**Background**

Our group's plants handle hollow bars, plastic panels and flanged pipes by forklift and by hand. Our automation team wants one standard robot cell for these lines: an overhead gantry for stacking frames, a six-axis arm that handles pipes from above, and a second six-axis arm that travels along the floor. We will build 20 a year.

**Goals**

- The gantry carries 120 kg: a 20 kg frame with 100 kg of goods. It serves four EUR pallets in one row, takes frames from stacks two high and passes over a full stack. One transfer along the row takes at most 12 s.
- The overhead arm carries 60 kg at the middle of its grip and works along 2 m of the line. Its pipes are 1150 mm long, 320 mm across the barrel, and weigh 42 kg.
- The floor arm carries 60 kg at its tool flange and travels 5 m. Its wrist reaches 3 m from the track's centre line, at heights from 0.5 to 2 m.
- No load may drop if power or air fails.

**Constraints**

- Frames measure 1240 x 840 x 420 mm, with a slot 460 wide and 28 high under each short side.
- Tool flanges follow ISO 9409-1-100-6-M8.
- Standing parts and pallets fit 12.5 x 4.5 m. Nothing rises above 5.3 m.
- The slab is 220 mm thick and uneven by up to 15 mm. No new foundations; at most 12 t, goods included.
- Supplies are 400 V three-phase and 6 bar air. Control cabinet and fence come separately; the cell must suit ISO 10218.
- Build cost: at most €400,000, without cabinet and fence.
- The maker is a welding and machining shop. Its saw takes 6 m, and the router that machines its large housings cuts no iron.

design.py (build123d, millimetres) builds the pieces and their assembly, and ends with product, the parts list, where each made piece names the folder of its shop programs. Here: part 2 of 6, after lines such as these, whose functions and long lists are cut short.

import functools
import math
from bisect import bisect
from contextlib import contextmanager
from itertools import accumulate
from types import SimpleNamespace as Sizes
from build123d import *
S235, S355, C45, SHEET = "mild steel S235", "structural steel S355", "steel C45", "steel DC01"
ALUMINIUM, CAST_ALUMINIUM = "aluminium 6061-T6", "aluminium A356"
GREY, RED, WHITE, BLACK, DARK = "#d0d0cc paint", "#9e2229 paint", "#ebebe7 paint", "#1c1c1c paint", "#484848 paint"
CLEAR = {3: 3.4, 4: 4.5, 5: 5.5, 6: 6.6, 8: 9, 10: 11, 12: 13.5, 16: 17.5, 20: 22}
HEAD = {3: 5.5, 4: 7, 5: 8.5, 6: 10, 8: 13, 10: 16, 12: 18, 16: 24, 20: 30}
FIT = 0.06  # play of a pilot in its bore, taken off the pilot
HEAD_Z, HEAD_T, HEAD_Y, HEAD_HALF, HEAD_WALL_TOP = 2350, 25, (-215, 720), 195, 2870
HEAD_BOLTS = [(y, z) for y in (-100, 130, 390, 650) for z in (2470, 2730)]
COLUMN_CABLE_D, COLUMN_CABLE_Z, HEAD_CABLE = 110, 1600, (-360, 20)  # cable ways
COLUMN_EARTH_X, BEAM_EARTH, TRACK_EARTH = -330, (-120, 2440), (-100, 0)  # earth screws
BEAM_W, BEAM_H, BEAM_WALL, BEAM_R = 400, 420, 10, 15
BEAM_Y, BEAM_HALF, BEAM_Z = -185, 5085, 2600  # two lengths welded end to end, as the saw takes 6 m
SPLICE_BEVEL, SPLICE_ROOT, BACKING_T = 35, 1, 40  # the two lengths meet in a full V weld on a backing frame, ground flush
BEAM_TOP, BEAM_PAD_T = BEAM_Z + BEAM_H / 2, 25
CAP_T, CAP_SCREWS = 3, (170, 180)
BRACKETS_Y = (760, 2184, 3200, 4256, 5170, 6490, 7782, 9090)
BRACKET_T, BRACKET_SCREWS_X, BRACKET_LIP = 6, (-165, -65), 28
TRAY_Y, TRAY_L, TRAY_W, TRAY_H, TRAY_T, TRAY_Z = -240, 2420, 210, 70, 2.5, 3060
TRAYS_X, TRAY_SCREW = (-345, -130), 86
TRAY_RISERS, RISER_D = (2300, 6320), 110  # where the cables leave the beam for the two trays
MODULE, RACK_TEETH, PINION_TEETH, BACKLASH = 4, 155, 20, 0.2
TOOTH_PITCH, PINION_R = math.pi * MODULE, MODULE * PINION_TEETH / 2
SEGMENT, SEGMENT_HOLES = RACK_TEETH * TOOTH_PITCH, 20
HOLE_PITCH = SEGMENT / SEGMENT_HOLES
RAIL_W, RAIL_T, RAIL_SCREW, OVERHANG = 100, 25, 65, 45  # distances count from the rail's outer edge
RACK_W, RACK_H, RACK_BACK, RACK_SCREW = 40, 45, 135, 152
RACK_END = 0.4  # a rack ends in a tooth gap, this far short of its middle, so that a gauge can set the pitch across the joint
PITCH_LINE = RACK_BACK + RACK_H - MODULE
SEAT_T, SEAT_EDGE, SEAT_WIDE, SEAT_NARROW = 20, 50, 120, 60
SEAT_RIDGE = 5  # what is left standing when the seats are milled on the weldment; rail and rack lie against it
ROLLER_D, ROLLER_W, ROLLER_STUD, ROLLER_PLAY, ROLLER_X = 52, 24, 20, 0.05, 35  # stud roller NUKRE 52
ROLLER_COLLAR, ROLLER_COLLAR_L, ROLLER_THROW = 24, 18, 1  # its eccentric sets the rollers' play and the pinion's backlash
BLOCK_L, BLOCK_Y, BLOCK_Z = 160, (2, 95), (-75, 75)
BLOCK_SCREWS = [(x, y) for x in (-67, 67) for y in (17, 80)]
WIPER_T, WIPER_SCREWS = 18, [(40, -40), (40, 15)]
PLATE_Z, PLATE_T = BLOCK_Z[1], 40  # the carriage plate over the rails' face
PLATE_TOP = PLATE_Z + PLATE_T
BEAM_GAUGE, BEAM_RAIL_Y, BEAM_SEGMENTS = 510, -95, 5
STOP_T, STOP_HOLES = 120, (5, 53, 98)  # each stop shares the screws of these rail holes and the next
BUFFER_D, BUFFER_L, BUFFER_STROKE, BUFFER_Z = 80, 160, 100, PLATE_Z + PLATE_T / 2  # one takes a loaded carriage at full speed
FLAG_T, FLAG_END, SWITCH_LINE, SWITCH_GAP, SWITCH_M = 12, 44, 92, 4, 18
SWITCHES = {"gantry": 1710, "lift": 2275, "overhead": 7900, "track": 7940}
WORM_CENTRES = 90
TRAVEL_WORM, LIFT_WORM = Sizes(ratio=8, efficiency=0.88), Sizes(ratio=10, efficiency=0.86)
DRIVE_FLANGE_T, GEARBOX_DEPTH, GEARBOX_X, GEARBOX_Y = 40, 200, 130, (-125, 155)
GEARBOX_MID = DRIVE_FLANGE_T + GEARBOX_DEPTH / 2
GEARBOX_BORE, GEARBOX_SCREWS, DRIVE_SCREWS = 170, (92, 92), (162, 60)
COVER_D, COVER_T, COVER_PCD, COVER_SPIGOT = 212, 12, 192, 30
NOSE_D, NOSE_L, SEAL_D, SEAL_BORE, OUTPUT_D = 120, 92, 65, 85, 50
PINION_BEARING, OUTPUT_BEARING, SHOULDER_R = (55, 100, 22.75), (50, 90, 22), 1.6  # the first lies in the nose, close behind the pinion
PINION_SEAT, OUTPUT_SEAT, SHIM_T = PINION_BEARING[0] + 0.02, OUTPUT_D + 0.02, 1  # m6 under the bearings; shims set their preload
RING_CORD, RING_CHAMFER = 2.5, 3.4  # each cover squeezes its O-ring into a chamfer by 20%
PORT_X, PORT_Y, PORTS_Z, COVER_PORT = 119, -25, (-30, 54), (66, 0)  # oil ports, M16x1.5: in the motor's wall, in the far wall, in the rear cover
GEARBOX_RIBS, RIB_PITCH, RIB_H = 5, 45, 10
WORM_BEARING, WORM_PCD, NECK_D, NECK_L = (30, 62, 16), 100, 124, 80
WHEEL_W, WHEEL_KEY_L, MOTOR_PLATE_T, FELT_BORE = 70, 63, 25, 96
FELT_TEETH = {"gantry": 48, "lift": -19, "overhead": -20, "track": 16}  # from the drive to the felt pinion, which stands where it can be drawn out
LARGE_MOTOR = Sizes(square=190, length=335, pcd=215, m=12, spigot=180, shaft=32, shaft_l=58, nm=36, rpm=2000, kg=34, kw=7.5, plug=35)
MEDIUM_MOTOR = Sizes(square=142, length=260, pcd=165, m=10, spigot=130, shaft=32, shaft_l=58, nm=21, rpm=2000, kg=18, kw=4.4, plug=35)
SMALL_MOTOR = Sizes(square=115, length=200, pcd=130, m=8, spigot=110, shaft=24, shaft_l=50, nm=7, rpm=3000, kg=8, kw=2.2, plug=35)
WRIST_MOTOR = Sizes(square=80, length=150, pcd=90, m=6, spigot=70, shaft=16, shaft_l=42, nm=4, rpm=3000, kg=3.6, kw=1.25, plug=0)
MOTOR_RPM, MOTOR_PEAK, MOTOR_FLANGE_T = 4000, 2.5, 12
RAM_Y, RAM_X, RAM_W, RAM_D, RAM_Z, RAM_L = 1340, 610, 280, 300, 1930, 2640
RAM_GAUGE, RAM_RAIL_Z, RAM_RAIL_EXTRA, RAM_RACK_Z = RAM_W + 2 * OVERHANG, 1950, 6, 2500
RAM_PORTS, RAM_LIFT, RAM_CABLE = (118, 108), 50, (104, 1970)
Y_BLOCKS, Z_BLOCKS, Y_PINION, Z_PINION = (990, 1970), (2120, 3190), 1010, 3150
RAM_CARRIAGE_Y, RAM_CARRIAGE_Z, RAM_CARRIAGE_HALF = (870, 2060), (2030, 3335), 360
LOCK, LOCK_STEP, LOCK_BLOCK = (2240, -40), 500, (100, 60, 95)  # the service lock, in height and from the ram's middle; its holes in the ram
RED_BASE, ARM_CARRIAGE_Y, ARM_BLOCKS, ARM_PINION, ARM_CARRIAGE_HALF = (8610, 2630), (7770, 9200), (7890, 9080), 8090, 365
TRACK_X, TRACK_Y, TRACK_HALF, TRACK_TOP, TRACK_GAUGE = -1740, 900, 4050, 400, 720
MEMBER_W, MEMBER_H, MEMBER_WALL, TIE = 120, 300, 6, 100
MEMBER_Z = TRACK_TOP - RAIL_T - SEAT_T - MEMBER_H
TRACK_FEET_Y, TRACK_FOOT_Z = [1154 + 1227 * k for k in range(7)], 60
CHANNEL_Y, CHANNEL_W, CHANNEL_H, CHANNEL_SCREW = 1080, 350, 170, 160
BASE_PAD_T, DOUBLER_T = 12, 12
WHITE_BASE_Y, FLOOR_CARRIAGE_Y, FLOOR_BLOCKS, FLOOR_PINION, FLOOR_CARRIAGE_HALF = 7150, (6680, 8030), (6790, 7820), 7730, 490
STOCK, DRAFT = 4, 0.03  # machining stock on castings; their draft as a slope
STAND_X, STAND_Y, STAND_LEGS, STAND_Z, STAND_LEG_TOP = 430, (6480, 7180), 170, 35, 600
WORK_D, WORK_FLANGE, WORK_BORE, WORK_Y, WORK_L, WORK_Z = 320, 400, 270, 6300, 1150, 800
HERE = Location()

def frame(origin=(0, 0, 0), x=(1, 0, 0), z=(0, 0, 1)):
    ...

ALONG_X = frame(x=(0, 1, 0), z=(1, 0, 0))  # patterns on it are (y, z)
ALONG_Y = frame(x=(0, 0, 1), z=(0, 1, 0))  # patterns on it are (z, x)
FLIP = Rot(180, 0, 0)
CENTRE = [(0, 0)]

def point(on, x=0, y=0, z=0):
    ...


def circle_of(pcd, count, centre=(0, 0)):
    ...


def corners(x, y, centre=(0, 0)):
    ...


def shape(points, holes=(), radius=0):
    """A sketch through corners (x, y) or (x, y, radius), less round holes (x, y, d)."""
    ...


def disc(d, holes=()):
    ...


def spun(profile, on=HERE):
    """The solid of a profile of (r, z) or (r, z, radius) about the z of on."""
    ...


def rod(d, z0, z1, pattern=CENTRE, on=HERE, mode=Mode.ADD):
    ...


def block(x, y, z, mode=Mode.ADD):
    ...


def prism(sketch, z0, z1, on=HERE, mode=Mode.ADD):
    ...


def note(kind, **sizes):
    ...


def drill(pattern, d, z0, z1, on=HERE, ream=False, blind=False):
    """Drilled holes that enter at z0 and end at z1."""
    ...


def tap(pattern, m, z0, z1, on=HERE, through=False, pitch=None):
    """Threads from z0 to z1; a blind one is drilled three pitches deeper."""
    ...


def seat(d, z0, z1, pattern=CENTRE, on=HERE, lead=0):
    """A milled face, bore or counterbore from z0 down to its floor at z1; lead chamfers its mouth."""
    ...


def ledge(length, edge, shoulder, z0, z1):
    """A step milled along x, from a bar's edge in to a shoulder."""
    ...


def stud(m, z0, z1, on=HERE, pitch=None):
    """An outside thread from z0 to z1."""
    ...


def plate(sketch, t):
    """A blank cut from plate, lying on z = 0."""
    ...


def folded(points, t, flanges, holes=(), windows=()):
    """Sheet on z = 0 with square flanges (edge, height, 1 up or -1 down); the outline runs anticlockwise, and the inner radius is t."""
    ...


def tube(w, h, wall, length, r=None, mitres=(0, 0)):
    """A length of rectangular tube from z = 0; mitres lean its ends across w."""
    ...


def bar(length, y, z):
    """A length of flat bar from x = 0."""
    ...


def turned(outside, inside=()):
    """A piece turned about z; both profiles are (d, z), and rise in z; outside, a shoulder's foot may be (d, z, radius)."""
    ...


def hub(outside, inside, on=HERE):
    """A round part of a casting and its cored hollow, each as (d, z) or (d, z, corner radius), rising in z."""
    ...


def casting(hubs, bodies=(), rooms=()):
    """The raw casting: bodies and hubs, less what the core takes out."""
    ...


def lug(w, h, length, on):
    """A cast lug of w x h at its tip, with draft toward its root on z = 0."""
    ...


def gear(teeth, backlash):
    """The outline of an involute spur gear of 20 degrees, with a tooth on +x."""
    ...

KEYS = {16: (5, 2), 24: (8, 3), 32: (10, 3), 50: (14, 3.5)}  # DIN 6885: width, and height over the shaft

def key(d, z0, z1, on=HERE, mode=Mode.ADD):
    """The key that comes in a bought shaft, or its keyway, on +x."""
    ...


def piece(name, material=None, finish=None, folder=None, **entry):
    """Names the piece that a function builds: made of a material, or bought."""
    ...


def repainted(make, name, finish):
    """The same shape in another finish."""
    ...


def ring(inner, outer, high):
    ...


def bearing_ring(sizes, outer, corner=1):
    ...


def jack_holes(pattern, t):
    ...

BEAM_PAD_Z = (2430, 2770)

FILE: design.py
# ================================================================ beam and tray
def beam_tube(start):
    """Along z from the cell's y = start; its x is up."""
    inside = lambda ys: [y - start for y in ys if start < y < start + BEAM_HALF]
    with BuildPart() as part:
        tube(BEAM_H, BEAM_W, BEAM_WALL, BEAM_HALF, BEAM_R)
        splice = part.faces().sort_by(Axis.Z)[-(start == BEAM_Y)]
        chamfer(splice.outer_wire().edges(), BEAM_WALL - SPLICE_ROOT, angle=SPLICE_BEVEL, reference=splice)
        tap([(x, y - BRACKET_LIP) for y in inside(BRACKETS_Y) for x in BRACKET_SCREWS_X], 8, BEAM_H / 2, BEAM_H / 2 - BEAM_WALL, ALONG_X, through=True)
        drill([(y, 0) for y in inside([HEAD_CABLE[1], TRAY_RISERS[1]])], RISER_D, -BEAM_W / 2, BEAM_WALL - BEAM_W / 2, ALONG_Y)
        if inside(TRAY_RISERS[:1]):
            drill([(TRAYS_X[1] + 10, y) for y in inside(TRAY_RISERS)], RISER_D - 10, BEAM_H / 2, BEAM_H / 2 - BEAM_WALL, ALONG_X)
            tap([(BEAM_EARTH[0], BEAM_EARTH[1] - start)], 6, BEAM_H / 2, BEAM_H / 2 - BEAM_WALL, ALONG_X, through=True)
    return part.part


@piece("Near beam tube", S355, GREY)
def make_near_beam_tube():
    return beam_tube(BEAM_Y)


@piece("Far beam tube", S355, GREY)
def make_far_beam_tube():
    return beam_tube(BEAM_Y + BEAM_HALF)


@piece("Backing frame", S355, GREY)
def make_backing_frame():
    """Lines up the two tubes, and backs the root of their weld"""
    with BuildPart() as part:
        plate(shape(corners(BEAM_W / 2 - BEAM_WALL, BEAM_H / 2 - BEAM_WALL), [(0, 0, 320)], BEAM_R - BEAM_WALL + 1), BACKING_T)
    return part.part


@piece("Beam pad", S235, GREY)
def make_beam_pad():
    """Drawn in the cell's y and z."""
    y0, y1 = BEAM_Y + 25, HEAD_Y[1] - 20
    with BuildPart() as part:
        plate(shape([(y0, BEAM_PAD_Z[0]), (y1, BEAM_PAD_Z[0]), (y1, BEAM_PAD_Z[1]), (y0, BEAM_PAD_Z[1])], [(HEAD_CABLE[1], BEAM_Z, RISER_D)], 15), BEAM_PAD_T)
        tap(HEAD_BOLTS, 20, 0, BEAM_PAD_T, through=True)
    return part.part


@piece("End frame", S235, GREY)
def make_end_frame():
    with BuildPart() as part:
        plate(shape(corners(BEAM_W / 2 - BEAM_WALL, BEAM_H / 2 - BEAM_WALL), [(0, 0, 300)], 8), 12)
        tap(corners(*CAP_SCREWS), 6, 12, 0, through=True)
    return part.part


@piece("End cap", SHEET, DARK)
def make_end_cap():
    with BuildPart() as part:
        plate(shape(corners(BEAM_W / 2, BEAM_H / 2), [(x, y, CLEAR[6]) for x, y in corners(*CAP_SCREWS)], 10), CAP_T)
    return part.part


TRAY_SCREWS_X = [x + side * TRAY_SCREW for x in TRAYS_X for side in (-1, 1)]


@piece("Tray bracket", S235, BLACK)
def make_tray_bracket():
    """Drawn in the cell's x, and in height over the beam; both lips point to the column."""
    t, high = BRACKET_T, TRAY_Z - BEAM_TOP
    low, top = 2 * t, high - 2 * t
    with BuildPart() as part:
        folded([(-190, low), (-10, low), (-10, low + 12), (-90, top - 30, 20), (-25, top - 12), (-25, top), (-450, top), (-450, top - 14), (-250, 120, 40), (-190, low + 12)],
               t, [(0, 48, 1), (5, 48, 1)], [(-140, 115, 110)])
        drill([(BRACKET_LIP, x) for x in BRACKET_SCREWS_X], CLEAR[8], t, 0, ALONG_Y)
        tap([(BRACKET_LIP, x) for x in TRAY_SCREWS_X], 6, high, high - t, ALONG_Y, through=True)
    return part.part


def tray(k):
    """Length k of a channel; its holes meet the brackets under it."""
    start, half = TRAY_Y + k * TRAY_L, TRAY_W / 2 - 2 * TRAY_T
    holes = [(y - BRACKET_LIP - start, side * TRAY_SCREW, CLEAR[6]) for y in BRACKETS_Y if start < y - BRACKET_LIP < start + TRAY_L for side in (-1, 1)]
    holes += [(y - start, 0, RISER_D) for y in TRAY_RISERS if start < y < start + TRAY_L]
    with BuildPart() as part:
        folded([(0, -half), (TRAY_L, -half), (TRAY_L, half), (0, half)], TRAY_T, [(0, TRAY_H, 1), (2, TRAY_H, 1)], holes)
    return part.part


@piece("First tray", SHEET, BLACK)
def make_first_tray():
    return tray(0)


@piece("Second tray", SHEET, BLACK)
def make_second_tray():
    return tray(1)


@piece("Third tray", SHEET, BLACK)
def make_third_tray():
    return tray(2)


@piece("Fourth tray", SHEET, BLACK)
def make_fourth_tray():
    return tray(3)


# ================================================================ floor track
MEMBER_X = TRACK_GAUGE / 2 - OVERHANG - MEMBER_W / 2
TIE_L = 2 * (MEMBER_X - DOUBLER_T) - MEMBER_W
TIE_Z = MEMBER_Z + 15
CHANNEL_Z = TIE_Z + TIE
WEB_TOP = MEMBER_Z + MEMBER_H - 15  # gussets and doublers end here, where the member's top wall backs them
TRACK_JACK = 85  # from the member's outer face
CHANNEL_FOOT_Y = CHANNEL_Y + 4 * TRAY_L - 250


@piece("Track member", S355, GREY)
def make_track_member():
    with BuildPart() as part:
        tube(MEMBER_H, MEMBER_W, MEMBER_WALL, TRACK_HALF)
    return part.part


@piece("Track end", S235, GREY)
def make_track_end():
    with BuildPart() as part:
        plate(shape(corners(MEMBER_H / 2 - 3, MEMBER_W / 2 - 3), [(0, 0, 12)], 9), 6)
        tap([TRACK_EARTH], 6, 6, 0, through=True)
    return part.part


@piece("Track tie", S235, GREY)
def make_track_tie():
    with BuildPart() as part:
        tube(TIE, TIE, 6, TIE_L)
        tap([(0, TIE_L / 2 + side * CHANNEL_SCREW) for side in (-1, 1)], 6, TIE / 2, TIE / 2 - 6, ALONG_X, through=True)
        drill([(0, TIE_L / 2)], 10, -TIE / 2, 6 - TIE / 2, ALONG_X)  # vent
    return part.part


@piece("Track foot", S235, GREY)
def make_track_foot():
    with BuildPart() as part:
        plate(shape([(0, -95), (135, -95, 30), (135, 95, 30), (0, 95)]), 25)
        jack_holes([(TRACK_JACK, 0)], 25)
    return part.part


@piece("Track gusset", S235, GREY)
def make_track_gusset():
    high = WEB_TOP - TRACK_FOOT_Z - 35
    with BuildPart() as part:
        plate(shape([(0, 0), (105, 0), (105, 10), (10, high - 30, 40), (10, high), (0, high)]), 10)
    return part.part


@piece("Tie doubler", S235, GREY)
def make_tie_doubler():
    """Spreads a tie's moment over the member's whole height"""
    with BuildPart() as part:
        plate(shape(corners(95, WEB_TOP - MEMBER_Z - MEMBER_H / 2), radius=20), DOUBLER_T)
    return part.part


@piece("Channel foot", S235, GREY)
def make_channel_foot():
    """Carries the end of the chain channel; a channel section on its side, drawn in x and height."""
    t = BRACKET_T
    with BuildPart() as part:
        folded([(-190, 2 * t), (190, 2 * t), (190, CHANNEL_Z - 2 * t), (-190, CHANNEL_Z - 2 * t)], t, [(0, 60, 1), (2, 60, 1)])
        tap([(35, side * CHANNEL_SCREW) for side in (-1, 1)], 6, CHANNEL_Z, CHANNEL_Z - t, ALONG_Y, through=True)
    return part.part


def channel(k):
    start, half, t = CHANNEL_Y + k * TRAY_L, CHANNEL_W / 2 - 2 * TRAY_T, TRAY_T
    holes = [(y - start, side * CHANNEL_SCREW, CLEAR[6]) for y in (*TRACK_FEET_Y, CHANNEL_FOOT_Y) if start < y < start + TRAY_L for side in (-1, 1)]
    with BuildPart() as part:
        folded([(0, -half), (TRAY_L, -half), (TRAY_L, half), (0, half)], t, [(0, CHANNEL_H, 1), (2, CHANNEL_H, 1)], holes)
        for side in (-1, 1):
            drill([(CHANNEL_H - 60, TRAY_L * (n + 0.5) / 16) for n in range(16)], 20, side * CHANNEL_W / 2, side * (CHANNEL_W / 2 - t), ALONG_Y)
    return part.part


@piece("First channel", SHEET, BLACK)
def make_first_channel():
    return channel(0)


@piece("Second channel", SHEET, BLACK)
def make_second_channel():
    return channel(1)


@piece("Third channel", SHEET, BLACK)
def make_third_channel():
    return channel(2)


@piece("Fourth channel", SHEET, BLACK)
def make_fourth_channel():
    return channel(3)


# ================================================================ workpiece stand
STAND_JACK, STAND_FOOT_T, STAND_TUBE = 275, 25, 100
CRADLE_T, HORN_TOP, HORN_PLATE_X, HORN = 20, 1240, -55, (-200, 1130)  # the tie between the horns, in x from the middle and in height


@piece("Stand foot", S235, GREY)
def make_stand_foot():
    with BuildPart() as part:
        plate(shape(corners(STAND_JACK + 45, 62), [(side * STAND_LEGS, 0, 25) for side in (-1, 1)], 20), STAND_FOOT_T)
        jack_holes([(-STAND_JACK, 0), (STAND_JACK, 0)], STAND_FOOT_T)
    return part.part


@piece("Stand leg", S235, GREY)
def make_stand_leg():
    with BuildPart() as part:
        tube(STAND_TUBE, STAND_TUBE, 4, STAND_LEG_TOP - STAND_Z - STAND_FOOT_T)
    return part.part


@piece("Stand rail", S235, GREY)
def make_stand_rail():
    with BuildPart() as part:
        tube(70, 70, 4, STAND_Y[1] - STAND_Y[0] - STAND_TUBE)
        drill([(0, 100)], 8, -35, -31, ALONG_X)  # vent
    return part.part


@piece("Stand top", S235, GREY)
def make_stand_top():
    with BuildPart() as part:
        plate(shape(corners(STAND_LEGS + 60, 58), radius=10), 10)
    return part.part


@piece("Cradle", S235, GREY)
def make_cradle():
    """A right-angled vee for the tube, and a horn that guards it from behind; drawn in x and height."""
    foot, apex = STAND_LEG_TOP + 10, WORK_Z - WORK_D / 2 * math.sqrt(2)
    floor = foot + 22
    with BuildPart() as part:
        plate(shape([(-220, foot), (220, foot), (220, apex + 165, 10), (165, apex + 165), (floor - apex, floor), (apex - floor, floor), (-175, apex + 175, 30), (-175, 1000, 60),
                     (-70, 1120, 20), (20, 1120, 10), (20, HORN_TOP, 20), (-130, HORN_TOP, 40), (-290, 1080, 40), (-290, 760, 40), (-220, foot + 40)]), CRADLE_T)
    return part.part


@piece("Horn plate", S235, GREY)
def make_horn_plate():
    with BuildPart() as part:
        plate(shape(corners(70, 80), [(0, 45, 30)], 10), 8)
    return part.part


@piece("Horn tie", S235, GREY)
def make_horn_tie():
    with BuildPart() as part:
        tube(50, 50, 4, STAND_Y[1] - STAND_Y[0] - CRADLE_T)
        drill([(0, 100)], 8, -25, -21, ALONG_X)  # vent
    return part.part


# ================================================================ rails and racks
# These are drawn from the rail's outer edge and its face: x along it, y outward, z toward the carriage.
def rail_holes(count=SEGMENT_HOLES):
    return [((k + 0.5) * HOLE_PITCH, -RAIL_SCREW) for k in range(count)]


RACK_HOLES = [(x, -RACK_SCREW) for x, _ in rail_holes()]
RACK_TOP, RAIL_SINK, RACK_SINK, BUSH_D = RACK_W - RAIL_T, 13, 11, 20


def rail(count):
    with BuildPart() as part:
        bar(count * HOLE_PITCH, (-RAIL_W, 0), (-RAIL_T, 0))
        drill(rail_holes(count), CLEAR[12], 0, -RAIL_T)
        seat(BUSH_D, 0, -RAIL_SINK, rail_holes(count))
    return part.part


@piece("Rail", C45, "#8a8a8a steel")
def make_rail():
    return rail(SEGMENT_HOLES)


@piece("Short rail", C45, "#8a8a8a steel")
def make_short_rail():
    return rail(RAM_RAIL_EXTRA)


@piece("Rack", C45, "#7a7a7a steel")
def make_rack():
    half, lean, depth = TOOTH_PITCH / 4, math.tan(math.radians(20)), 1.25 * MODULE
    gap = [(-half - MODULE * lean, -MODULE), (depth * lean - half, depth), (half - depth * lean, depth), (half + MODULE * lean, -MODULE)]
    teeth = [(k * TOOTH_PITCH + x, y - PITCH_LINE) for k in range(RACK_TEETH + 1) for x, y in gap][2:-2]
    start, end, root = RACK_END, SEGMENT - RACK_END, depth - PITCH_LINE
    with BuildPart() as part:
        prism(shape([(start, -RACK_BACK), (start, root), *teeth, (end, root), (end, -RACK_BACK)]), -RAIL_T, RACK_TOP)
        drill(RACK_HOLES, CLEAR[10], RACK_TOP, -RAIL_T)
        seat(18, RACK_TOP, RACK_TOP - RACK_SINK, RACK_HOLES)
    return part.part


def seat_strip(width, count):
    """Welded on as a plain flat; all of a row are then milled and tapped in one pass."""
    length, inner, top = count * HOLE_PITCH, -SEAT_EDGE - width, SEAT_RIDGE - RAIL_T
    with BuildPart() as part:
        bar(length, (inner, -SEAT_EDGE), (-RAIL_T - SEAT_T, top))
        ledge(length, -SEAT_EDGE, -RAIL_W, top, -RAIL_T)
        tap(rail_holes(count), 12, -RAIL_T, -RAIL_T - SEAT_T, through=True)
        if width == SEAT_WIDE:
            ledge(length, inner, -RACK_BACK, top, -RAIL_T)
            tap(RACK_HOLES[:count], 10, -RAIL_T, -RAIL_T - SEAT_T, through=True)
    return part.part


@piece("Wide seat", S235, GREY)
def make_wide_seat():
    return seat_strip(SEAT_WIDE, SEGMENT_HOLES)


@piece("Narrow seat", S235, GREY)
def make_narrow_seat():
    return seat_strip(SEAT_NARROW, SEGMENT_HOLES)


@piece("Wide end seat", S235, GREY)
def make_wide_end_seat():
    return seat_strip(SEAT_WIDE, SEGMENT_HOLES // 2)


@piece("Narrow end seat", S235, GREY)
def make_narrow_end_seat():
    return seat_strip(SEAT_NARROW, SEGMENT_HOLES // 2)


# ================================================================ stops
STOP_HALF, STOP_WAIST, STOP_SINK = 75, 45, 20
STOP_SCREW_Y = BEAM_GAUGE / 2 - RAIL_SCREW
STOP_BUFFERS = {"single": ([50], STOP_WAIST), "pair": ([-STOP_SCREW_Y + 35, STOP_SCREW_Y - 35], STOP_HALF)}
BUSH_L, TRACK_STOP_FOOT, TRACK_STOP_FACE = 30, 60, STOP_HALF + 40
SHARED_HOLES = [(-HOLE_PITCH / 2, 0), (HOLE_PITCH / 2, 0)]


@piece("Beam stop", S235, BLACK)
def make_beam_stop():
    """Bridges both rails and the rack; drawn from the middle between the rails."""
    end, neck = STOP_SCREW_Y + 45, STOP_SCREW_Y - 70
    half = [(STOP_HALF, -end, 10), (STOP_HALF, -neck), (STOP_WAIST, -neck, 15), (STOP_WAIST, neck, 15), (STOP_HALF, neck), (STOP_HALF, end, 10)]
    with BuildPart() as part:
        plate(shape(half + [(-x, -y, *r) for x, y, *r in half]), STOP_T - STOP_SINK)
        drill(corners(HOLE_PITCH / 2, STOP_SCREW_Y), CLEAR[12], STOP_T - STOP_SINK, 0)
        for side in (-1, 1):
            for ys, x in STOP_BUFFERS.values():
                tap([(y, BUFFER_Z - STOP_SINK) for y in ys], 12, side * x, side * (x - 24), ALONG_X)
    return part.part


@piece("Stop shoe", S235, BLACK)
def make_stop_shoe():
    """Lifts a stop over the rack."""
    with BuildPart() as part:
        plate(shape(corners(STOP_HALF, 32), radius=10), STOP_SINK)
        drill(SHARED_HOLES, BUSH_D, STOP_SINK, 0)
    return part.part


@piece("Shear bush", "steel", "blackened steel", bought="hardened shear bush 19.6 x 13.5 x 30", grams=37)
def make_shear_bush():
    """Stands in a rail's counterbore, and takes a stop's blow off the screw"""
    return ring(CLEAR[12], BUSH_D - 0.4, BUSH_L)


@piece("Track stop", S235, BLACK)
def make_track_stop():
    """Stands on a rail's end; drawn along the rail and in height, with its buffer toward +x."""
    foot, holes = TRACK_STOP_FOOT, [(30, side * HOLE_PITCH / 2) for side in (-1, 1)]
    with BuildPart() as part:
        plate(shape([(-STOP_HALF, 0), (TRACK_STOP_FACE, 0), (TRACK_STOP_FACE, 130, 10), (STOP_HALF - 5, 130), (STOP_HALF - 5, foot, 8), (-STOP_HALF, foot, 10)]), 60)
        drill(holes, CLEAR[12], foot, 0, ALONG_Y)
        drill(holes, BUSH_D, 0, STOP_SINK, ALONG_Y, blind=True)
        add([spun([(0, STOP_SINK), (BUSH_D / 2, STOP_SINK), (0, STOP_SINK + 0.3 * BUSH_D)], ALONG_Y * Pos(*p)) for p in holes], mode=Mode.SUBTRACT)  # the drill's point
        tap([(BUFFER_Z, 30)], 12, TRACK_STOP_FACE, TRACK_STOP_FACE - 23, ALONG_X)
    return part.part


@piece("Buffer", "TPU", "#f0eee6 plastic", bought=f"elastomer profile buffer {BUFFER_D} x {BUFFER_L} with steel ends, stroke {BUFFER_STROKE}, 3000 J in an emergency stop, 60 kN, stud M12", grams=750)
def make_buffer():
    with BuildPart() as part:
        waves = [(d, 8 + 48 * k + z) for k in range(3) for d, z in ((54, 0), (BUFFER_D - 6, 10), (BUFFER_D, 19), (BUFFER_D, 29), (BUFFER_D - 6, 38))]
        turned([(50, 0), *waves, (54, BUFFER_L - 8), (50, BUFFER_L)])
        stud(12, 0, -18)
    return part.part


@piece("Limit flag", S235, "zinc steel")
def make_limit_flag():
    """Lies on a rail, and stays under the switch for the buffer's whole stroke"""
    half = HOLE_PITCH / 2 + FLAG_END
    with BuildPart() as part:
        plate(shape([(-half, -18), (half, -18), (half, SWITCH_LINE - RAIL_SCREW + 12), (-half, SWITCH_LINE - RAIL_SCREW + 12)], [(*p, CLEAR[12]) for p in SHARED_HOLES], 3), FLAG_T)
    return part.part


SWITCH_TOP = 28


@piece("Limit switch", "brass", "nickel", bought="inductive safety sensor M18x1, 24 V 0.5 W, two channels, range 8, with lock nut and M12 plug", grams=150)
def make_limit_switch():
    """Drawn from the carriage plate's outer face"""
    with BuildPart() as part:
        stud(SWITCH_M, FLAG_T + SWITCH_GAP - PLATE_TOP, 0, pitch=1)
        with BuildSketch():
            RegularPolygon(12, 6, major_radius=False)
        extrude(amount=4)
        rod(15, 4, SWITCH_TOP)
    return part.part


# ================================================================ roller block
ROLLER_R = ROLLER_D / 2 + ROLLER_PLAY
ROLLER_WALL, ROLLER_SHOULDER = 24, 1
EDGE_ROLLER = (-ROLLER_X, ROLLER_R)
FACE_ROLLERS = [(ROLLER_R, ROLLER_X), (-RAIL_T - ROLLER_R, ROLLER_X)]
ROLLER_COVER_SCREWS = [(-70, 9), (0, 9), (0, 64), (-70, 64)]


@piece("Roller block", S355, RED)
def make_roller_block():
    """Holds one roller on the rail's edge and one on each of its faces."""
    (y0, y1), (z0, z1) = BLOCK_Y, BLOCK_Z
    with BuildPart() as part:
        block((-BLOCK_L / 2, BLOCK_L / 2), BLOCK_Y, BLOCK_Z)
        seat(56, z0, ROLLER_SHOULDER, [EDGE_ROLLER])
        seat(42, z1, ROLLER_SHOULDER + ROLLER_WALL, [EDGE_ROLLER])
        drill([(EDGE_ROLLER[0] + ROLLER_THROW, EDGE_ROLLER[1])], ROLLER_COLLAR, ROLLER_SHOULDER + ROLLER_WALL, ROLLER_SHOULDER, ream=True)
        seat(42, y1, y0 + ROLLER_WALL, FACE_ROLLERS, ALONG_Y)
        drill([(z, x + ROLLER_THROW) for z, x in FACE_ROLLERS], ROLLER_COLLAR, y0 + ROLLER_WALL, y0, ALONG_Y, ream=True)
        tap(BLOCK_SCREWS, 12, z1, z1 - 23)
        tap(ROLLER_COVER_SCREWS, 5, z0, z0 + 12)
        for side in (-1, 1):
            tap(WIPER_SCREWS, 6, side * BLOCK_L / 2, side * (BLOCK_L / 2 - 14), ALONG_X)
    return part.part


make_dark_roller_block = repainted(make_roller_block, "Dark roller block", DARK)


@piece("Roller", "steel", "steel", bought="stud track roller NUKRE 52 with eccentric collar, sealed, 52 x 24, stud M20x1.5, 29 kN", grams=470)
def make_roller():
    with BuildPart() as part:
        turned([(ROLLER_D - 2, -ROLLER_W - 1.5), (ROLLER_D, -ROLLER_W - 0.5), (ROLLER_D, -2.5), (ROLLER_D - 2, -1.5), (32, -1.5), (32, 0), (ROLLER_STUD - 0.02, 0), (ROLLER_STUD - 0.02, 20)])
        rod(ROLLER_COLLAR - 0.03, 0, ROLLER_COLLAR_L, [(ROLLER_THROW, 0)])
        stud(ROLLER_STUD, 20, 40, pitch=1.5)
    return part.part


@piece("Wiper", "PA6", "#3a3a3a plastic", bought="wiper and oiler unit for flat rail 25", grams=180)
def make_wiper():
    """Drawn in the block's y and z."""
    gap = 0.4
    with BuildPart() as part:
        prism(shape([(-38, -55), (58, -55, 6), (58, 30, 6), (-38, 30), (-38, gap), (gap, gap), (gap, -RAIL_T - gap), (-38, -RAIL_T - gap)], [(*p, CLEAR[6]) for p in WIPER_SCREWS]), 0, WIPER_T)
    return part.part


@piece("Roller cover", SHEET, DARK)
def make_roller_cover():
    with BuildPart() as part:
        plate(shape([(-77, 2), (7, 2), (7, 71), (-77, 71)], [(*p, CLEAR[5]) for p in ROLLER_COVER_SCREWS], 4), 3)
    return part.part


@piece("Block plate", SHEET, DARK)
def make_block_plate():
    """Lies under a roller block's screws; its plug closes the way to the edge roller's nut."""
    (y0, y1), half = BLOCK_Y, BLOCK_L / 2
    with BuildPart() as part:
        plate(shape([(-half, y0 - 25), (half, y0 - 25), (half, y1), (-half, y1)], [(*EDGE_ROLLER, 42)] + [(*p, CLEAR[12]) for p in BLOCK_SCREWS], 8), 3)
    return part.part


# ================================================================ servo motors
def motor_holes(motor, centre=(0, 0)):
    return circle_of(motor.pcd, 4, centre)


def servo_case(motor):
    """Its flange face is z = 0, and the shaft points to +z; stator, bearings, brake and encoder are inside; the plug is on +y."""
    half, back = motor.square / 2, -motor.length
    waist = motor.pcd / 2 / math.sqrt(2) - HEAD[motor.m] / 2 - 1
    lobes = [(a * x, b * y) for a, b, turn in ((1, 1, 1), (-1, 1, -1), (-1, -1, 1), (1, -1, -1)) for x, y in ((half, waist - 8), (waist, waist - 4), (waist - 4, waist), (waist - 8, half))[::turn]]
    with BuildPart() as part:
        prism(shape(corners(half, half), [(*p, CLEAR[motor.m]) for p in motor_holes(motor)], 0.08 * motor.square), -MOTOR_FLANGE_T, 0)
        prism(shape(lobes), 0.82 * back, -MOTOR_FLANGE_T)
        add(spun([(0, back), (0.72 * half, back, 6), (0.76 * half, 0.82 * back), (0, 0.82 * back)]))
        rod(motor.spigot - FIT, 0, 3)
        rod(0.2 * motor.square, back - motor.plug, 0.82 * back, [(0, 0.72 * half)])
        bore = [(motor.shaft + 0.1, 0.75 * back), (motor.shaft + 0.1, 0.65 * back), (half + 0.1, 0.65 * back), (half + 0.1, -25), (motor.shaft + 0.1, -25), (motor.shaft + 0.1, 3)]
        add(spun([(0, 0.75 * back), *[(d / 2, z) for d, z in bore], (0, 3)]), mode=Mode.SUBTRACT)
    return part.part


def servo_rotor(motor):
    back = -motor.length
    with BuildPart() as part:
        turned([(motor.shaft, 0.75 * back + 0.1), (motor.shaft, 0.65 * back + 0.1), (motor.square / 2, 0.65 * back + 0.1), (motor.square / 2, -25.1), (motor.shaft, -25.1),
                (motor.shaft, motor.shaft_l - 1), (motor.shaft - 2, motor.shaft_l)])
        key(motor.shaft, 16, motor.shaft_l - 3)
    return part.part


def servo(name, motor):
    bought = f"AC servo motor {motor.square}, 400 V {motor.kw} kW, {motor.nm} N m at {motor.rpm} rpm, top speed {MOTOR_RPM} rpm, with 24 V spring brake and multi-turn absolute encoder"
    return (piece(f"{name} motor", "aluminium", "#383838 paint", bought=bought, grams=round(750 * motor.kg))(lambda: servo_case(motor)),
            piece(f"{name} rotor", "steel", "steel", bought=bought, grams=round(250 * motor.kg))(lambda: servo_rotor(motor)))


make_large_motor, make_large_rotor = servo("Large", LARGE_MOTOR)
make_medium_motor, make_medium_rotor = servo("Medium", MEDIUM_MOTOR)
make_small_motor, make_small_rotor = servo("Small", SMALL_MOTOR)
make_wrist_motor, make_wrist_rotor = servo("Wrist", WRIST_MOTOR)
make_white_large_motor = repainted(make_large_motor, "White large motor", WHITE)
make_white_medium_motor = repainted(make_medium_motor, "White medium motor", WHITE)
make_white_small_motor = repainted(make_small_motor, "White small motor", WHITE)

# ================================================================ worm drive
# Drawn about the output axis; the carriage plate's face is z = 0, the worm lies along x, and the motor is at +x.
PINION_Z = (3 - RAIL_T - PLATE_TOP, 3 + RACK_TOP - PLATE_TOP)
GEARBOX_TOP = DRIVE_FLANGE_T + GEARBOX_DEPTH

FRONT_BEARING_Z, REAR_BEARING_Z = 16 - NOSE_L, GEARBOX_TOP - 8 - OUTPUT_BEARING[2]
SHANK_D, SHANK_Z = PINION_BEARING[0] - 0.5, (FRONT_BEARING_Z + PINION_BEARING[2], GEARBOX_MID - WHEEL_W / 2)  # between the front bearing and the wheel
OIL_PORTS = [frame((way * PORT_X, PORT_Y, z), (0, 1, 0), (way, 0, 0)) for way, z in zip((1, -1), PORTS_Z)]
WORM_SPIGOT, WORM_END = 14, 175
WORM_KEY, WORM_KEY_AT = (8, 7, 28), Pos(8, 0, WORM_END - 16) * ALONG_X
WORM_SHOULDERS = (WORM_SPIGOT + WORM_BEARING[2] - GEARBOX_X, GEARBOX_X - WORM_SPIGOT - 2 * WORM_BEARING[2])
MOTOR_FACE = GEARBOX_X + NECK_L + MOTOR_PLATE_T
COVER_SCREWS, WORM_SCREWS = circle_of(COVER_PCD, 8), circle_of(WORM_PCD, 4)
WORM_SET, LIFT_SET = (f"worm reducer set, centre distance {WORM_CENTRES}, {gears.ratio} to 1, ground worm, and bronze wheel on a steel hub" for gears in (TRAVEL_WORM, LIFT_WORM))


@piece("Gearbox housing", CAST_ALUMINIUM, "aluminium")
def make_gearbox_housing():
    """Its seats are alike on both sides of its middle, z = 0, so that the worm may lie on either hand."""
    half, worm = GEARBOX_DEPTH / 2, Pos(0, WORM_CENTRES) * ALONG_X
    raw, end = half + STOCK, GEARBOX_X + STOCK
    (y0, y1), side = GEARBOX_Y, GEARBOX_X - 8
    with BuildPart() as part:
        outline = lambda lean: shape([(lean - side, y0 + lean), (side - lean, y0 + lean), (side - lean, y1 - lean), (lean - side, y1 - lean)], radius=16)
        bosses = [spun([(0, way * 80), (58, way * 80, 5), (60, way * end), (0, way * end)], worm) for way in (-1, 1)]
        sump = Solid.extrude(Pos(0, 0, 36 - half) * outline(14), (0, 0, GEARBOX_DEPTH - 72))
        shell = Solid.make_loft([(Pos(0, 0, z) * outline(DRAFT * abs(z))).outer_wire() for z in (-raw, 0, raw)], ruled=True)
        wheel_room = hub([(200, -raw), (200, raw)], [(GEARBOX_BORE - 8, -raw), (GEARBOX_BORE - 8, raw)])
        worm_room = hub([(NECK_D, -end), (NECK_D, end)], [(54, -end), (54, end)], worm)
        ribs = [lug(8, 2 * RIB_H, half - 20, Pos(RIB_PITCH * (k - GEARBOX_RIBS // 2), y1 - 2) * turn) for k in range(GEARBOX_RIBS) for turn in (HERE, FLIP)]
        casting([wheel_room, worm_room], [shell, *ribs], [sump.fillet(6, [e for e in sump.edges() if e.bounding_box().size.Z < 1]).cut(*bosses).solid()])
        for way in (-1, 1):
            seat(400, way * raw, way * half)
            seat(GEARBOX_BORE, way * half, way * (half - 37), lead=RING_CHAMFER)
            tap(COVER_SCREWS, 8, way * half, way * (half - 18))
            tap(corners(*GEARBOX_SCREWS), 12, way * half, way * (half - 26))
            seat(NECK_D + 6, way * end, way * GEARBOX_X, on=worm)
            seat(WORM_BEARING[1], way * GEARBOX_X, way * 79, on=worm, lead=RING_CHAMFER)
            tap(WORM_SCREWS, 8, way * GEARBOX_X, way * (GEARBOX_X - 20), worm)
        for port in OIL_PORTS:
            seat(34, STOCK, 0, on=port)
            tap(CENTRE, 16, 0, -18, port, through=True, pitch=1.5)
    return part.part


@piece("Drive flange", ALUMINIUM, "aluminium")
def make_drive_flange():
    """Between gearbox and carriage plate; the front cover lies in its bore."""
    with BuildPart() as part:
        plate(shape(corners(DRIVE_SCREWS[0] + 18, -GEARBOX_Y[0]), [(0, 0, COVER_D + 4)], 14), DRIVE_FLANGE_T)
        drill(corners(*DRIVE_SCREWS), CLEAR[12], DRIVE_FLANGE_T, 0)
        drill(corners(*GEARBOX_SCREWS), CLEAR[12], 0, DRIVE_FLANGE_T)
        seat(20, 0, 14, corners(*GEARBOX_SCREWS))
    return part.part


@piece("Front cover", C45, "blackened steel")
def make_front_cover():
    """Its nose is the drive's pilot in the carriage plate, and holds the front bearing and the seal."""
    face, end, pilot, nose = DRIVE_FLANGE_T, DRIVE_FLANGE_T + COVER_SPIGOT, GEARBOX_BORE - FIT, NOSE_D - FIT
    cup, floor = PINION_BEARING[1], FRONT_BEARING_Z
    with BuildPart() as part:
        turned([(nose - 3, -NOSE_L), (nose - 1, 1 - NOSE_L), (nose - 1, -PLATE_T - 2), (nose, -PLATE_T), (nose, face - COVER_T), (COVER_D, face - COVER_T), (COVER_D, face), (pilot, face), (pilot, end - 1), (pilot - 2, end)],
               [(SEAL_BORE + 2, -NOSE_L), (SEAL_BORE, 1 - NOSE_L), (SEAL_BORE, 10 - NOSE_L), (77, 10 - NOSE_L), (77, floor - 3), (cup - 11, floor - 3), (cup - 11, floor),
                (cup, floor), (cup, floor + 24), (cup + 1, floor + 26), (cup + 1, end - 1), (cup + 3, end)])
        drill(COVER_SCREWS, CLEAR[8], face - COVER_T, face)
    return part.part


@piece("Rear cover", ALUMINIUM, "aluminium")
def make_rear_cover():
    """Drawn from the housing's face; a plug closes the hole that reaches the shaft's end screw."""
    pilot, floor = GEARBOX_BORE - FIT, REAR_BEARING_Z + OUTPUT_BEARING[2] + SHIM_T - GEARBOX_TOP
    with BuildPart() as part:
        turned([(pilot - 2, -COVER_SPIGOT), (pilot, 1 - COVER_SPIGOT), (pilot, 0), (COVER_D, 0), (COVER_D, COVER_T + 4), (COVER_D - 4, COVER_T + 6)],
               [(OUTPUT_BEARING[1] + 2, -COVER_SPIGOT), (OUTPUT_BEARING[1], 1 - COVER_SPIGOT), (OUTPUT_BEARING[1], floor), (80, floor), (80, 6), (52, 6), (52, COVER_T + 5), (54, COVER_T + 6)])
        drill(COVER_SCREWS, CLEAR[8], COVER_T + 6, 0)
        seat(14, COVER_T + 6, COVER_T - 3, COVER_SCREWS)
        tap([COVER_PORT], 16, COVER_T + 6, COVER_T - 9, pitch=1.5)
        drill([COVER_PORT], 10, COVER_T - 13, -COVER_SPIGOT)
    return part.part


@piece("Oil plug", "steel", "zinc steel", bought="screw plug DIN908 M16x1.5, steel, hexagon socket 8", grams=22)
def make_oil_plug():
    with BuildPart() as part:
        rod(21, 0, 3)
        stud(16, 0, -12, pitch=1.5)
        with BuildSketch(Plane.XY.offset(3)):
            RegularPolygon(4, 6, major_radius=False)
        extrude(amount=-7.5, mode=Mode.SUBTRACT)
    return part.part


def oil_fitting(high):
    stud(16, 0, -10, pitch=1.5)
    prism(shape(circle_of(22 / math.cos(math.radians(30)), 6)), 0, high)


@piece("Breather", "brass", "brass", bought="gearbox breather M16x1.5 with oil baffle and filter", grams=45)
def make_breather():
    with BuildPart() as part:
        oil_fitting(7)
        rod(14, 7, 14)
        rod(20, 14, 26)
        rod(6, -10, 12, mode=Mode.SUBTRACT)
        rod(3, -8, 8, [(0, 10)], ALONG_X, Mode.SUBTRACT)
    return part.part


@piece("Oil sight glass", "brass", "brass", bought="oil level sight glass M16x1.5", grams=22)
def make_oil_sight_glass():
    """The oil, synthetic ISO VG 220, stands to its middle, above the worm's threads."""
    with BuildPart() as part:
        oil_fitting(8)
        rod(11, -10, 3, mode=Mode.SUBTRACT)
        rod(13, 6, 8, mode=Mode.SUBTRACT)
    return part.part


@piece("Plug ring", "copper", "copper", bought="copper ring DIN7603 A 16 x 20 x 1.5", grams=1.4)
def make_plug_ring():
    return ring(16.2, 20, 1.5)


def o_ring(spigot):
    """Stretched onto a spigot, in the chamfer under the face z = 0."""
    inset = RING_CHAMFER * (1 - math.sqrt(0.5))
    with BuildPart() as part:
        with Locations((0, 0, -inset)):
            Torus(spigot / 2 + inset, RING_CORD / 2)
    return part.part


@piece("Cover ring", "rubber NBR", "black rubber", bought="O-ring 168 x 2.5, nbr", grams=3)
def make_cover_ring():
    return o_ring(GEARBOX_BORE)


@piece("Cap ring", "rubber NBR", "black rubber", bought="O-ring 61 x 2.5, nbr", grams=1)
def make_cap_ring():
    return o_ring(WORM_BEARING[1])


@piece("Output shim", "steel", "steel", bought="shim ring 80 x 90 x 1, steel", grams=10)
def make_output_shim():
    return ring(80, OUTPUT_BEARING[1] - 0.2, SHIM_T)


@piece("Worm shim", "steel", "steel", bought="shim ring 50 x 62 x 1, steel, DIN 988", grams=8)
def make_worm_shim():
    return ring(50, WORM_BEARING[1] - 0.2, SHIM_T)


@piece("Lock washer", "steel", "zinc steel", bought="wedge locking washer M12, 13 x 19.5 x 2.5", grams=3)
def make_lock_washer():
    return ring(13, 19.5, 2.5)


@piece("End plug", "rubber NBR", "black rubber", bought="sealing end cap 52 x 7, nbr", grams=12)
def make_end_plug():
    with BuildPart() as part:
        turned([(52.3, 0), (52.3, 7)], [])
        rod(46, 0, 5, mode=Mode.SUBTRACT)
    return part.part


@piece("Pinion shaft", "case-hardening steel 16MnCr5", "steel")
def make_pinion_shaft():
    (z0, z1), tip, end, d = PINION_Z, 2 * (PINION_R + MODULE), REAR_BEARING_Z + OUTPUT_BEARING[2] - 0.5, OUTPUT_SEAT
    wide, deep = KEYS[OUTPUT_D][0], 5.5
    with BuildPart() as part:
        turned([(tip - 4, z0), (tip, z0 + 2), (tip, z1 - 2), (tip - 4, z1), (SEAL_D, z1), (SEAL_D, FRONT_BEARING_Z), (PINION_SEAT, FRONT_BEARING_Z, SHOULDER_R),
                (PINION_SEAT, SHANK_Z[0] - 2), (SHANK_D, SHANK_Z[0]), (SHANK_D, SHANK_Z[1] - 20), (d, SHANK_Z[1] - 5), (d, end - 1), (d - 2, end)])
        prism(disc(tip + 10) - gear(PINION_TEETH, BACKLASH), z0, z1, mode=Mode.SUBTRACT)
        with BuildSketch(Plane.YZ.offset(OUTPUT_D / 2 - deep)):
            with Locations((0, GEARBOX_MID)):
                SlotOverall(WHEEL_KEY_L, wide, rotation=90)
        extrude(amount=deep + 1, mode=Mode.SUBTRACT)
        note("keyway", at=Vector(OUTPUT_D / 2, 0, GEARBOX_MID), along=Vector(-1, 0, 0), length=WHEEL_KEY_L, wide=wide, depth=deep)
        tap(CENTRE, 12, end, end - 28)
    return part.part


def parallel_key(wide, high, length):
    with BuildPart() as part:
        with BuildSketch():
            SlotOverall(length, wide, rotation=90)
        extrude(amount=high)
    return part.part


@piece("Wheel key", "steel", "steel", bought="parallel key DIN6885 A 14 x 9 x 63, steel C45", grams=59)
def make_wheel_key():
    return parallel_key(KEYS[OUTPUT_D][0], 9, WHEEL_KEY_L)


@piece("Worm key", "steel", "steel", bought="parallel key DIN6885 A 8 x 7 x 28, steel C45", grams=12)
def make_worm_key():
    return parallel_key(*WORM_KEY)


def sleeve(shaft, length):
    d, bore = round(shaft) + 12, shaft + 0.3
    with BuildPart() as part:
        turned([(d - 1, 0), (d, 0.5), (d, length - 0.5), (d - 1, length)], [(bore + 1, 0), (bore, 0.5), (bore, length - 0.5), (bore + 1, length)])
    return part.part


@piece("Wheel sleeve", S355, "steel")
def make_wheel_sleeve():
    return sleeve(OUTPUT_D, REAR_BEARING_Z - GEARBOX_MID - WHEEL_W / 2)


@piece("Nose sleeve", S355, "steel")
def make_nose_sleeve():
    return sleeve(SHANK_D, SHANK_Z[1] - SHANK_Z[0])


@piece("Shaft washer", S235, "blackened steel")
def make_shaft_washer():
    with BuildPart() as part:
        plate(disc(60, [(0, 0, CLEAR[12])]), 5)
    return part.part


@piece("Worm wheel", "phosphor bronze", "bronze", bought=WORM_SET, grams=4500)
def make_worm_wheel():
    """Rim and hub as one piece, without teeth, drawn to the pitch circle"""
    with BuildPart() as part:
        turned([(75, -WHEEL_W / 2), (75, -16), (139, -16), (139, 16), (75, 16), (75, WHEEL_W / 2)], [(OUTPUT_SEAT + 0.02, -WHEEL_W / 2), (OUTPUT_SEAT + 0.02, WHEEL_W / 2)])
        key(OUTPUT_D, -WHEEL_W / 2, WHEEL_W / 2, mode=Mode.SUBTRACT)
    return part.part


@piece("Worm", "steel", "steel", bought=WORM_SET, grams=2300)
def make_worm():
    """Along z; without its threads, drawn to the pitch circle"""
    (a, b), d = WORM_SHOULDERS, WORM_BEARING[0] + 0.015
    with BuildPart() as part:
        turned([(d - 2, a - WORM_BEARING[2]), (d, a - WORM_BEARING[2] + 1), (d, a), (37, a), (37, -40), (40, -40), (40, 40), (37, 40), (37, b), (d, b), (d, GEARBOX_X + 12), (24, GEARBOX_X + 12),
                (24, WORM_END - 1), (22, WORM_END)])
        with BuildSketch(Plane(WORM_KEY_AT)):
            SlotOverall(WORM_KEY[2], WORM_KEY[0], rotation=90)
        extrude(amount=WORM_KEY[1], mode=Mode.SUBTRACT)
    return part.part


make_lift_wheel = piece("Lift wheel", **{**make_worm_wheel.entry, "bought": LIFT_SET})(make_worm_wheel)
make_lift_worm = piece("Lift worm", **{**make_worm.entry, "bought": LIFT_SET})(make_worm)
FRONT_TAPER, TAPER = "taper roller bearing 30211, class P5, 55 x 100 x 22.75", "taper roller bearing 30210, 50 x 90 x 22"
ANGULAR = "angular contact ball bearing 7206 2RS, 30 x 62 x 16, sealed and greased for life"  # an upright worm's upper pair stands above the oil


@piece("Pinion bearing cup", "steel", "steel", bought=FRONT_TAPER, grams=231)
def make_pinion_bearing_cup():
    return bearing_ring(PINION_BEARING, True)


@piece("Pinion bearing cone", "steel", "steel", bought=FRONT_TAPER, grams=469)
def make_pinion_bearing_cone():
    return bearing_ring(PINION_BEARING, False, corner=2)


@piece("Output bearing cup", "steel", "steel", bought=TAPER, grams=200)
def make_output_bearing_cup():
    return bearing_ring(OUTPUT_BEARING, True)


@piece("Output bearing cone", "steel", "steel", bought=TAPER, grams=340)
def make_output_bearing_cone():
    return bearing_ring(OUTPUT_BEARING, False)


@piece("Worm bearing outer", "steel", "steel", bought=ANGULAR, grams=100)
def make_worm_bearing_outer():
    return bearing_ring(WORM_BEARING, True)


@piece("Worm bearing inner", "steel", "steel", bought=ANGULAR, grams=100)
def make_worm_bearing_inner():
    return bearing_ring(WORM_BEARING, False)


def lip_seal(shaft, bore, wide):
    with BuildPart() as part:
        turned([(bore + 0.3, 0), (bore + 0.3, wide)], [(shaft + 4, 0), (shaft, wide - 3), (shaft, wide - 2), (shaft + 6, wide)])
    return part.part


@piece("Output seal", "rubber FKM", "black rubber", bought="rotary shaft seal 65 x 85 x 10, type AS, fkm", grams=40)
def make_output_seal():
    return lip_seal(SEAL_D, SEAL_BORE, 10)


@piece("Worm seal", "rubber FKM", "black rubber", bought="rotary shaft seal 30 x 52 x 7, type AS, fkm", grams=16)
def make_worm_seal():
    """The room between it and the bearings is packed with grease."""
    return lip_seal(30, 52, 7)


@piece("Worm cap", ALUMINIUM, "aluminium")
def make_worm_cap():
    pilot, tip = WORM_BEARING[1] - FIT, SHIM_T - WORM_SPIGOT
    with BuildPart() as part:
        turned([(pilot - 2, tip), (pilot, tip + 1), (pilot, 0), (NECK_D, 0), (NECK_D, 9), (NECK_D - 2, 10)])
        seat(52, tip, -4)
        drill(WORM_SCREWS, CLEAR[8], 10, 0)
    return part.part


@piece("Motor neck", ALUMINIUM, "aluminium")
def make_motor_neck():
    """Clamps the worm's bearings, holds its seal and houses the coupling."""
    pilot = WORM_BEARING[1] - FIT
    with BuildPart() as part:
        turned([(pilot - 2, -WORM_SPIGOT), (pilot, 1 - WORM_SPIGOT), (pilot, 0), (NECK_D, 0), (NECK_D, NECK_L), (84 - FIT, NECK_L), (84 - FIT, NECK_L + 4), (82, NECK_L + 5)],
               [(52, -WORM_SPIGOT), (52, -10), (46, -10), (46, 3), (52, 3), (52, 10), (74, 10), (74, NECK_L + 5)])
        drill(WORM_SCREWS, CLEAR[8], NECK_L, 0)
    return part.part


def motor_plate(motor):
    t, half = MOTOR_PLATE_T, motor.square / 2 + 3
    with BuildPart() as part:
        plate(shape(corners(half, half), [(0, 0, 76)], 10), t)
        drill(WORM_SCREWS, CLEAR[8], t, 0)
        tap(motor_holes(motor), motor.m, t, 0, through=True)
        seat(motor.spigot, t, t - 13, lead=1)
        seat(84, t - 13, 0)
    return part.part


@piece("Large motor plate", ALUMINIUM, "aluminium")
def make_large_motor_plate():
    return motor_plate(LARGE_MOTOR)


@piece("Medium motor plate", ALUMINIUM, "aluminium")
def make_medium_motor_plate():
    return motor_plate(MEDIUM_MOTOR)


def keyed_sleeve(d, length, first, second):
    """A bought coupling from z = 0: each end's (bore, depth) has a keyway."""
    with BuildPart() as part:
        rod(d, 0, length)
        for (bore, depth), z0 in ((first, 0), (second, length - second[1])):
            rod(bore + 0.01, z0, z0 + depth, mode=Mode.SUBTRACT)
            key(bore, z0, z0 + depth, mode=Mode.SUBTRACT)
    return part.part


COUPLING_X = GEARBOX_X + 12


@piece("Coupling", "aluminium", "aluminium", bought="servo coupling 65 x 72, keyed bores 24 and 32, 120 N m", grams=600)
def make_coupling():
    return keyed_sleeve(65, 72, (24, WORM_END - COUPLING_X), (32, COUPLING_X + 72 - MOTOR_FACE + LARGE_MOTOR.shaft_l))


FELT = "felt lubricating pinion, module 4, 20 teeth, on a flanged axle"
FELT_SCREWS = circle_of(114, 2)


@piece("Felt axle", "steel", "zinc steel", bought=FELT, grams=900)
def make_felt_axle():
    with BuildPart() as part:
        turned([(24, PINION_Z[0]), (24, PINION_Z[0] + 2.9), (12, PINION_Z[0] + 2.9), (12, PINION_Z[1] - 2.9), (24, PINION_Z[1] - 2.9), (24, -5), (FELT_BORE - 0.2, -5), (FELT_BORE - 0.2, 0), (130, 0), (130, 6)])
        block((-FELT_BORE / 2 - 2, FELT_BORE / 2 + 2), (-70, 70), (PINION_Z[0], 6), Mode.INTERSECT)
        drill(FELT_SCREWS, CLEAR[6], 6, 0)
    return part.part


@piece("Felt pinion", "felt", "#d8d2c0 felt", bought=FELT, grams=70)
def make_felt_pinion():
    with BuildPart() as part:
        prism(gear(PINION_TEETH, BACKLASH), PINION_Z[0] + 3, PINION_Z[1] - 3)
        rod(12.1, *PINION_Z, mode=Mode.SUBTRACT)
    return part.part


LUBRICATOR_SCREWS = [(-48, 0), (48, 0)]


@piece("Lubricator", "PC", "#eee8e2 plastic", bought="automatic lubricator 24 V 5 W, 400 cm3, with level switch and foot", grams=1100)
def make_lubricator():
    with BuildPart() as part:
        prism(shape(corners(60, 38), [(*p, CLEAR[6]) for p in LUBRICATOR_SCREWS], 10), 0, 6)
        add(spun([(0, 6), (37, 6), (37, 50), (40, 50), (40, 150, 8), (0, 150)]))
    return part.part


# ================================================================ carriage plates
# Drawn in the guide's frame, x along the travel, from the face that lies on the roller blocks.
def block_places(xs, gauge):
    """Where the four roller blocks stand, each with the end (1 or -1) that carries its wiper."""
    return [(Pos(x, side * gauge / 2) * Rot(0, 0, 90 - 90 * side), end * side) for x, end in zip(xs, (-1, 1)) for side in (1, -1)]


def drive_place(x, gauge):
    return Pos(x, gauge / 2 - PITCH_LINE - PINION_R)


def on_plate(place, pattern):
    return [tuple(point(place, *p))[:2] for p in pattern]


def axis_windows(drive, felt):
    """What the torch cuts for one axis: the bores for nose and felt pinion, with stock."""
    return [(*on_plate(drive, CENTRE)[0], NOSE_D - 6), (*on_plate(felt, CENTRE)[0], FELT_BORE - 6)]


def axis_holes(places, drive, felt, near, far):
    """For one axis: its roller blocks lie on the face z = near, its drive on z = far."""
    inward = math.copysign(1, near - far)
    for place, _ in places:
        drill(on_plate(place, BLOCK_SCREWS), CLEAR[12], far, near)
        drill(on_plate(place, [EDGE_ROLLER]), 42, far, near)
    tap(on_plate(drive, corners(*DRIVE_SCREWS)), 12, far, near, through=True)
    tap(on_plate(felt, FELT_SCREWS), 6, far, far + 14 * inward)
    seat(NOSE_D, PLATE_T, 0, on_plate(drive, CENTRE))
    seat(FELT_BORE, PLATE_T, 0, on_plate(felt, CENTRE))


# The guides' frames: x along the travel, z from the rails' face toward the carriage.
RAIL_FACE_X = BEAM_W / 2 + SEAT_T + RAIL_T
BEAM_GUIDE = frame((RAIL_FACE_X, 0, BEAM_Z), (0, 1, 0), (1, 0, 0))
RAM_GUIDE = frame((RAM_X - RAM_D / 2 - RAIL_T, RAM_Y, 0), (0, 0, 1), (-1, 0, 0))
TRACK_GUIDE = frame((TRACK_X, 0, TRACK_TOP), (0, 1, 0), (0, 0, 1))
ON_PLATE = Pos(0, 0, PLATE_Z)
RAM_ON_CARRIAGE = (BEAM_GUIDE * ON_PLATE).inverse() * RAM_GUIDE
ARM_SCREWS = [(y, PLATE_T / 2) for y in (275, 335)]  # on a carriage's end, for its chain arm
CHEEK_SCREWS = ARM_SCREWS + [(-y, z) for y, z in ARM_SCREWS]
RAM_CHAIN_SCREWS = [(PLATE_T / 2, z) for z in (3160, 3260)]
RAM_WING = RAM_GAUGE / 2 + 110
LUBRICATORS = {"ram": Pos(1790, 60), "arm": Pos(ARM_PINION, -225), "floor": Pos(7840, -290)}
RED_BASE_PLACE = frame((RAIL_FACE_X + PLATE_TOP, *RED_BASE), (0, 0, 1), (1, 0, 0))
WHITE_BASE_PLACE = frame((TRACK_X, WHITE_BASE_Y, TRACK_TOP + PLATE_TOP + BASE_PAD_T), (0, -1, 0), (0, 0, 1))


def axis_sizes(blocks, gauge, pinion, felt, on=HERE):
    """Places of roller blocks, drive and felt pinion; the last stands a whole number of teeth from the drive."""
    drive = on * drive_place(pinion, gauge)
    return [(on * place, end) for place, end in block_places(blocks, gauge)], drive, drive * Pos(felt * TOOTH_PITCH, 0)


GANTRY_AXIS = axis_sizes(Y_BLOCKS, BEAM_GAUGE, Y_PINION, FELT_TEETH["gantry"])
RAM_AXIS = axis_sizes(Z_BLOCKS, RAM_GAUGE, Z_PINION, FELT_TEETH["lift"])
ARM_AXIS = axis_sizes(ARM_BLOCKS, BEAM_GAUGE, ARM_PINION, FELT_TEETH["overhead"])
FLOOR_AXIS = axis_sizes(FLOOR_BLOCKS, TRACK_GAUGE, FLOOR_PINION, FELT_TEETH["track"])
SWITCH_PLACES = {name: Pos(x, SWITCH_LINE - gauge / 2) for (name, x), gauge in zip(SWITCHES.items(), (BEAM_GAUGE, RAM_GAUGE, BEAM_GAUGE, TRACK_GAUGE))}
LOCK_SCREWS = [(-35, 0), (35, 0)]


def upright(drive):
    """The drive's own frame, whose x points to the motor, across the travel."""
    return drive * Rot(0, 0, 90)


@piece("Ram carriage", S355, RED)
def make_ram_carriage():
    """A cross: its back rides on the beam, and its front guides the ram."""
    along, up = GANTRY_AXIS, axis_sizes(Z_BLOCKS, RAM_GAUGE, Z_PINION, FELT_TEETH["lift"], RAM_ON_CARRIAGE)
    (y0, y1), (z0, z1), half = RAM_CARRIAGE_Y, [z - BEAM_Z for z in RAM_CARRIAGE_Z], RAM_CARRIAGE_HALF
    a, b, notch = RAM_Y - RAM_WING, RAM_Y + RAM_WING, RAM_Z + RAM_LIFT + BUFFER_L - BEAM_Z
    with BuildPart() as part:
        plate(shape([(y0, -half, 8), (a, -half, 12), (a, z0, 8), (RAM_Y - 90, z0), (RAM_Y - 70, notch, 12), (RAM_Y + 70, notch, 12), (RAM_Y + 90, z0), (b, z0, 8), (b, -half, 12), (y1, -half, 8),
                     (y1, half, 8), (b, half, 12), (b, z1, 8), (a, z1, 8), (a, half, 12), (y0, half, 8)], axis_windows(*along[1:]) + axis_windows(*up[1:])), PLATE_T)
        axis_holes(along[0], upright(along[1]), along[2], 0, PLATE_T)
        axis_holes(*up, PLATE_T, 0)
        tap(ARM_SCREWS, 10, y0, y0 + 22, ALONG_X)
        tap([(z - BEAM_Z, x) for x, z in RAM_CHAIN_SCREWS], 10, b, b - 20, ALONG_X)
        tap([(PLATE_T / 2, RAM_Y)], 12, z1, z1 - 24, ALONG_Y)
        tap([(PLATE_T / 2, RAM_Y)], 12, notch, notch + 24, ALONG_Y)
        tap(on_plate(LUBRICATORS["ram"], LUBRICATOR_SCREWS), 6, PLATE_T, 0, through=True)
        tap(on_plate(SWITCH_PLACES["gantry"], CENTRE) + on_plate(RAM_ON_CARRIAGE * SWITCH_PLACES["lift"], CENTRE), SWITCH_M, PLATE_T, 0, through=True, pitch=1)
        tap(on_plate(RAM_ON_CARRIAGE, [LOCK]), 20, PLATE_T, 0, through=True)
        drill(on_plate(RAM_ON_CARRIAGE * Pos(*LOCK), LOCK_SCREWS), CLEAR[12], PLATE_T, 0)
    return part.part
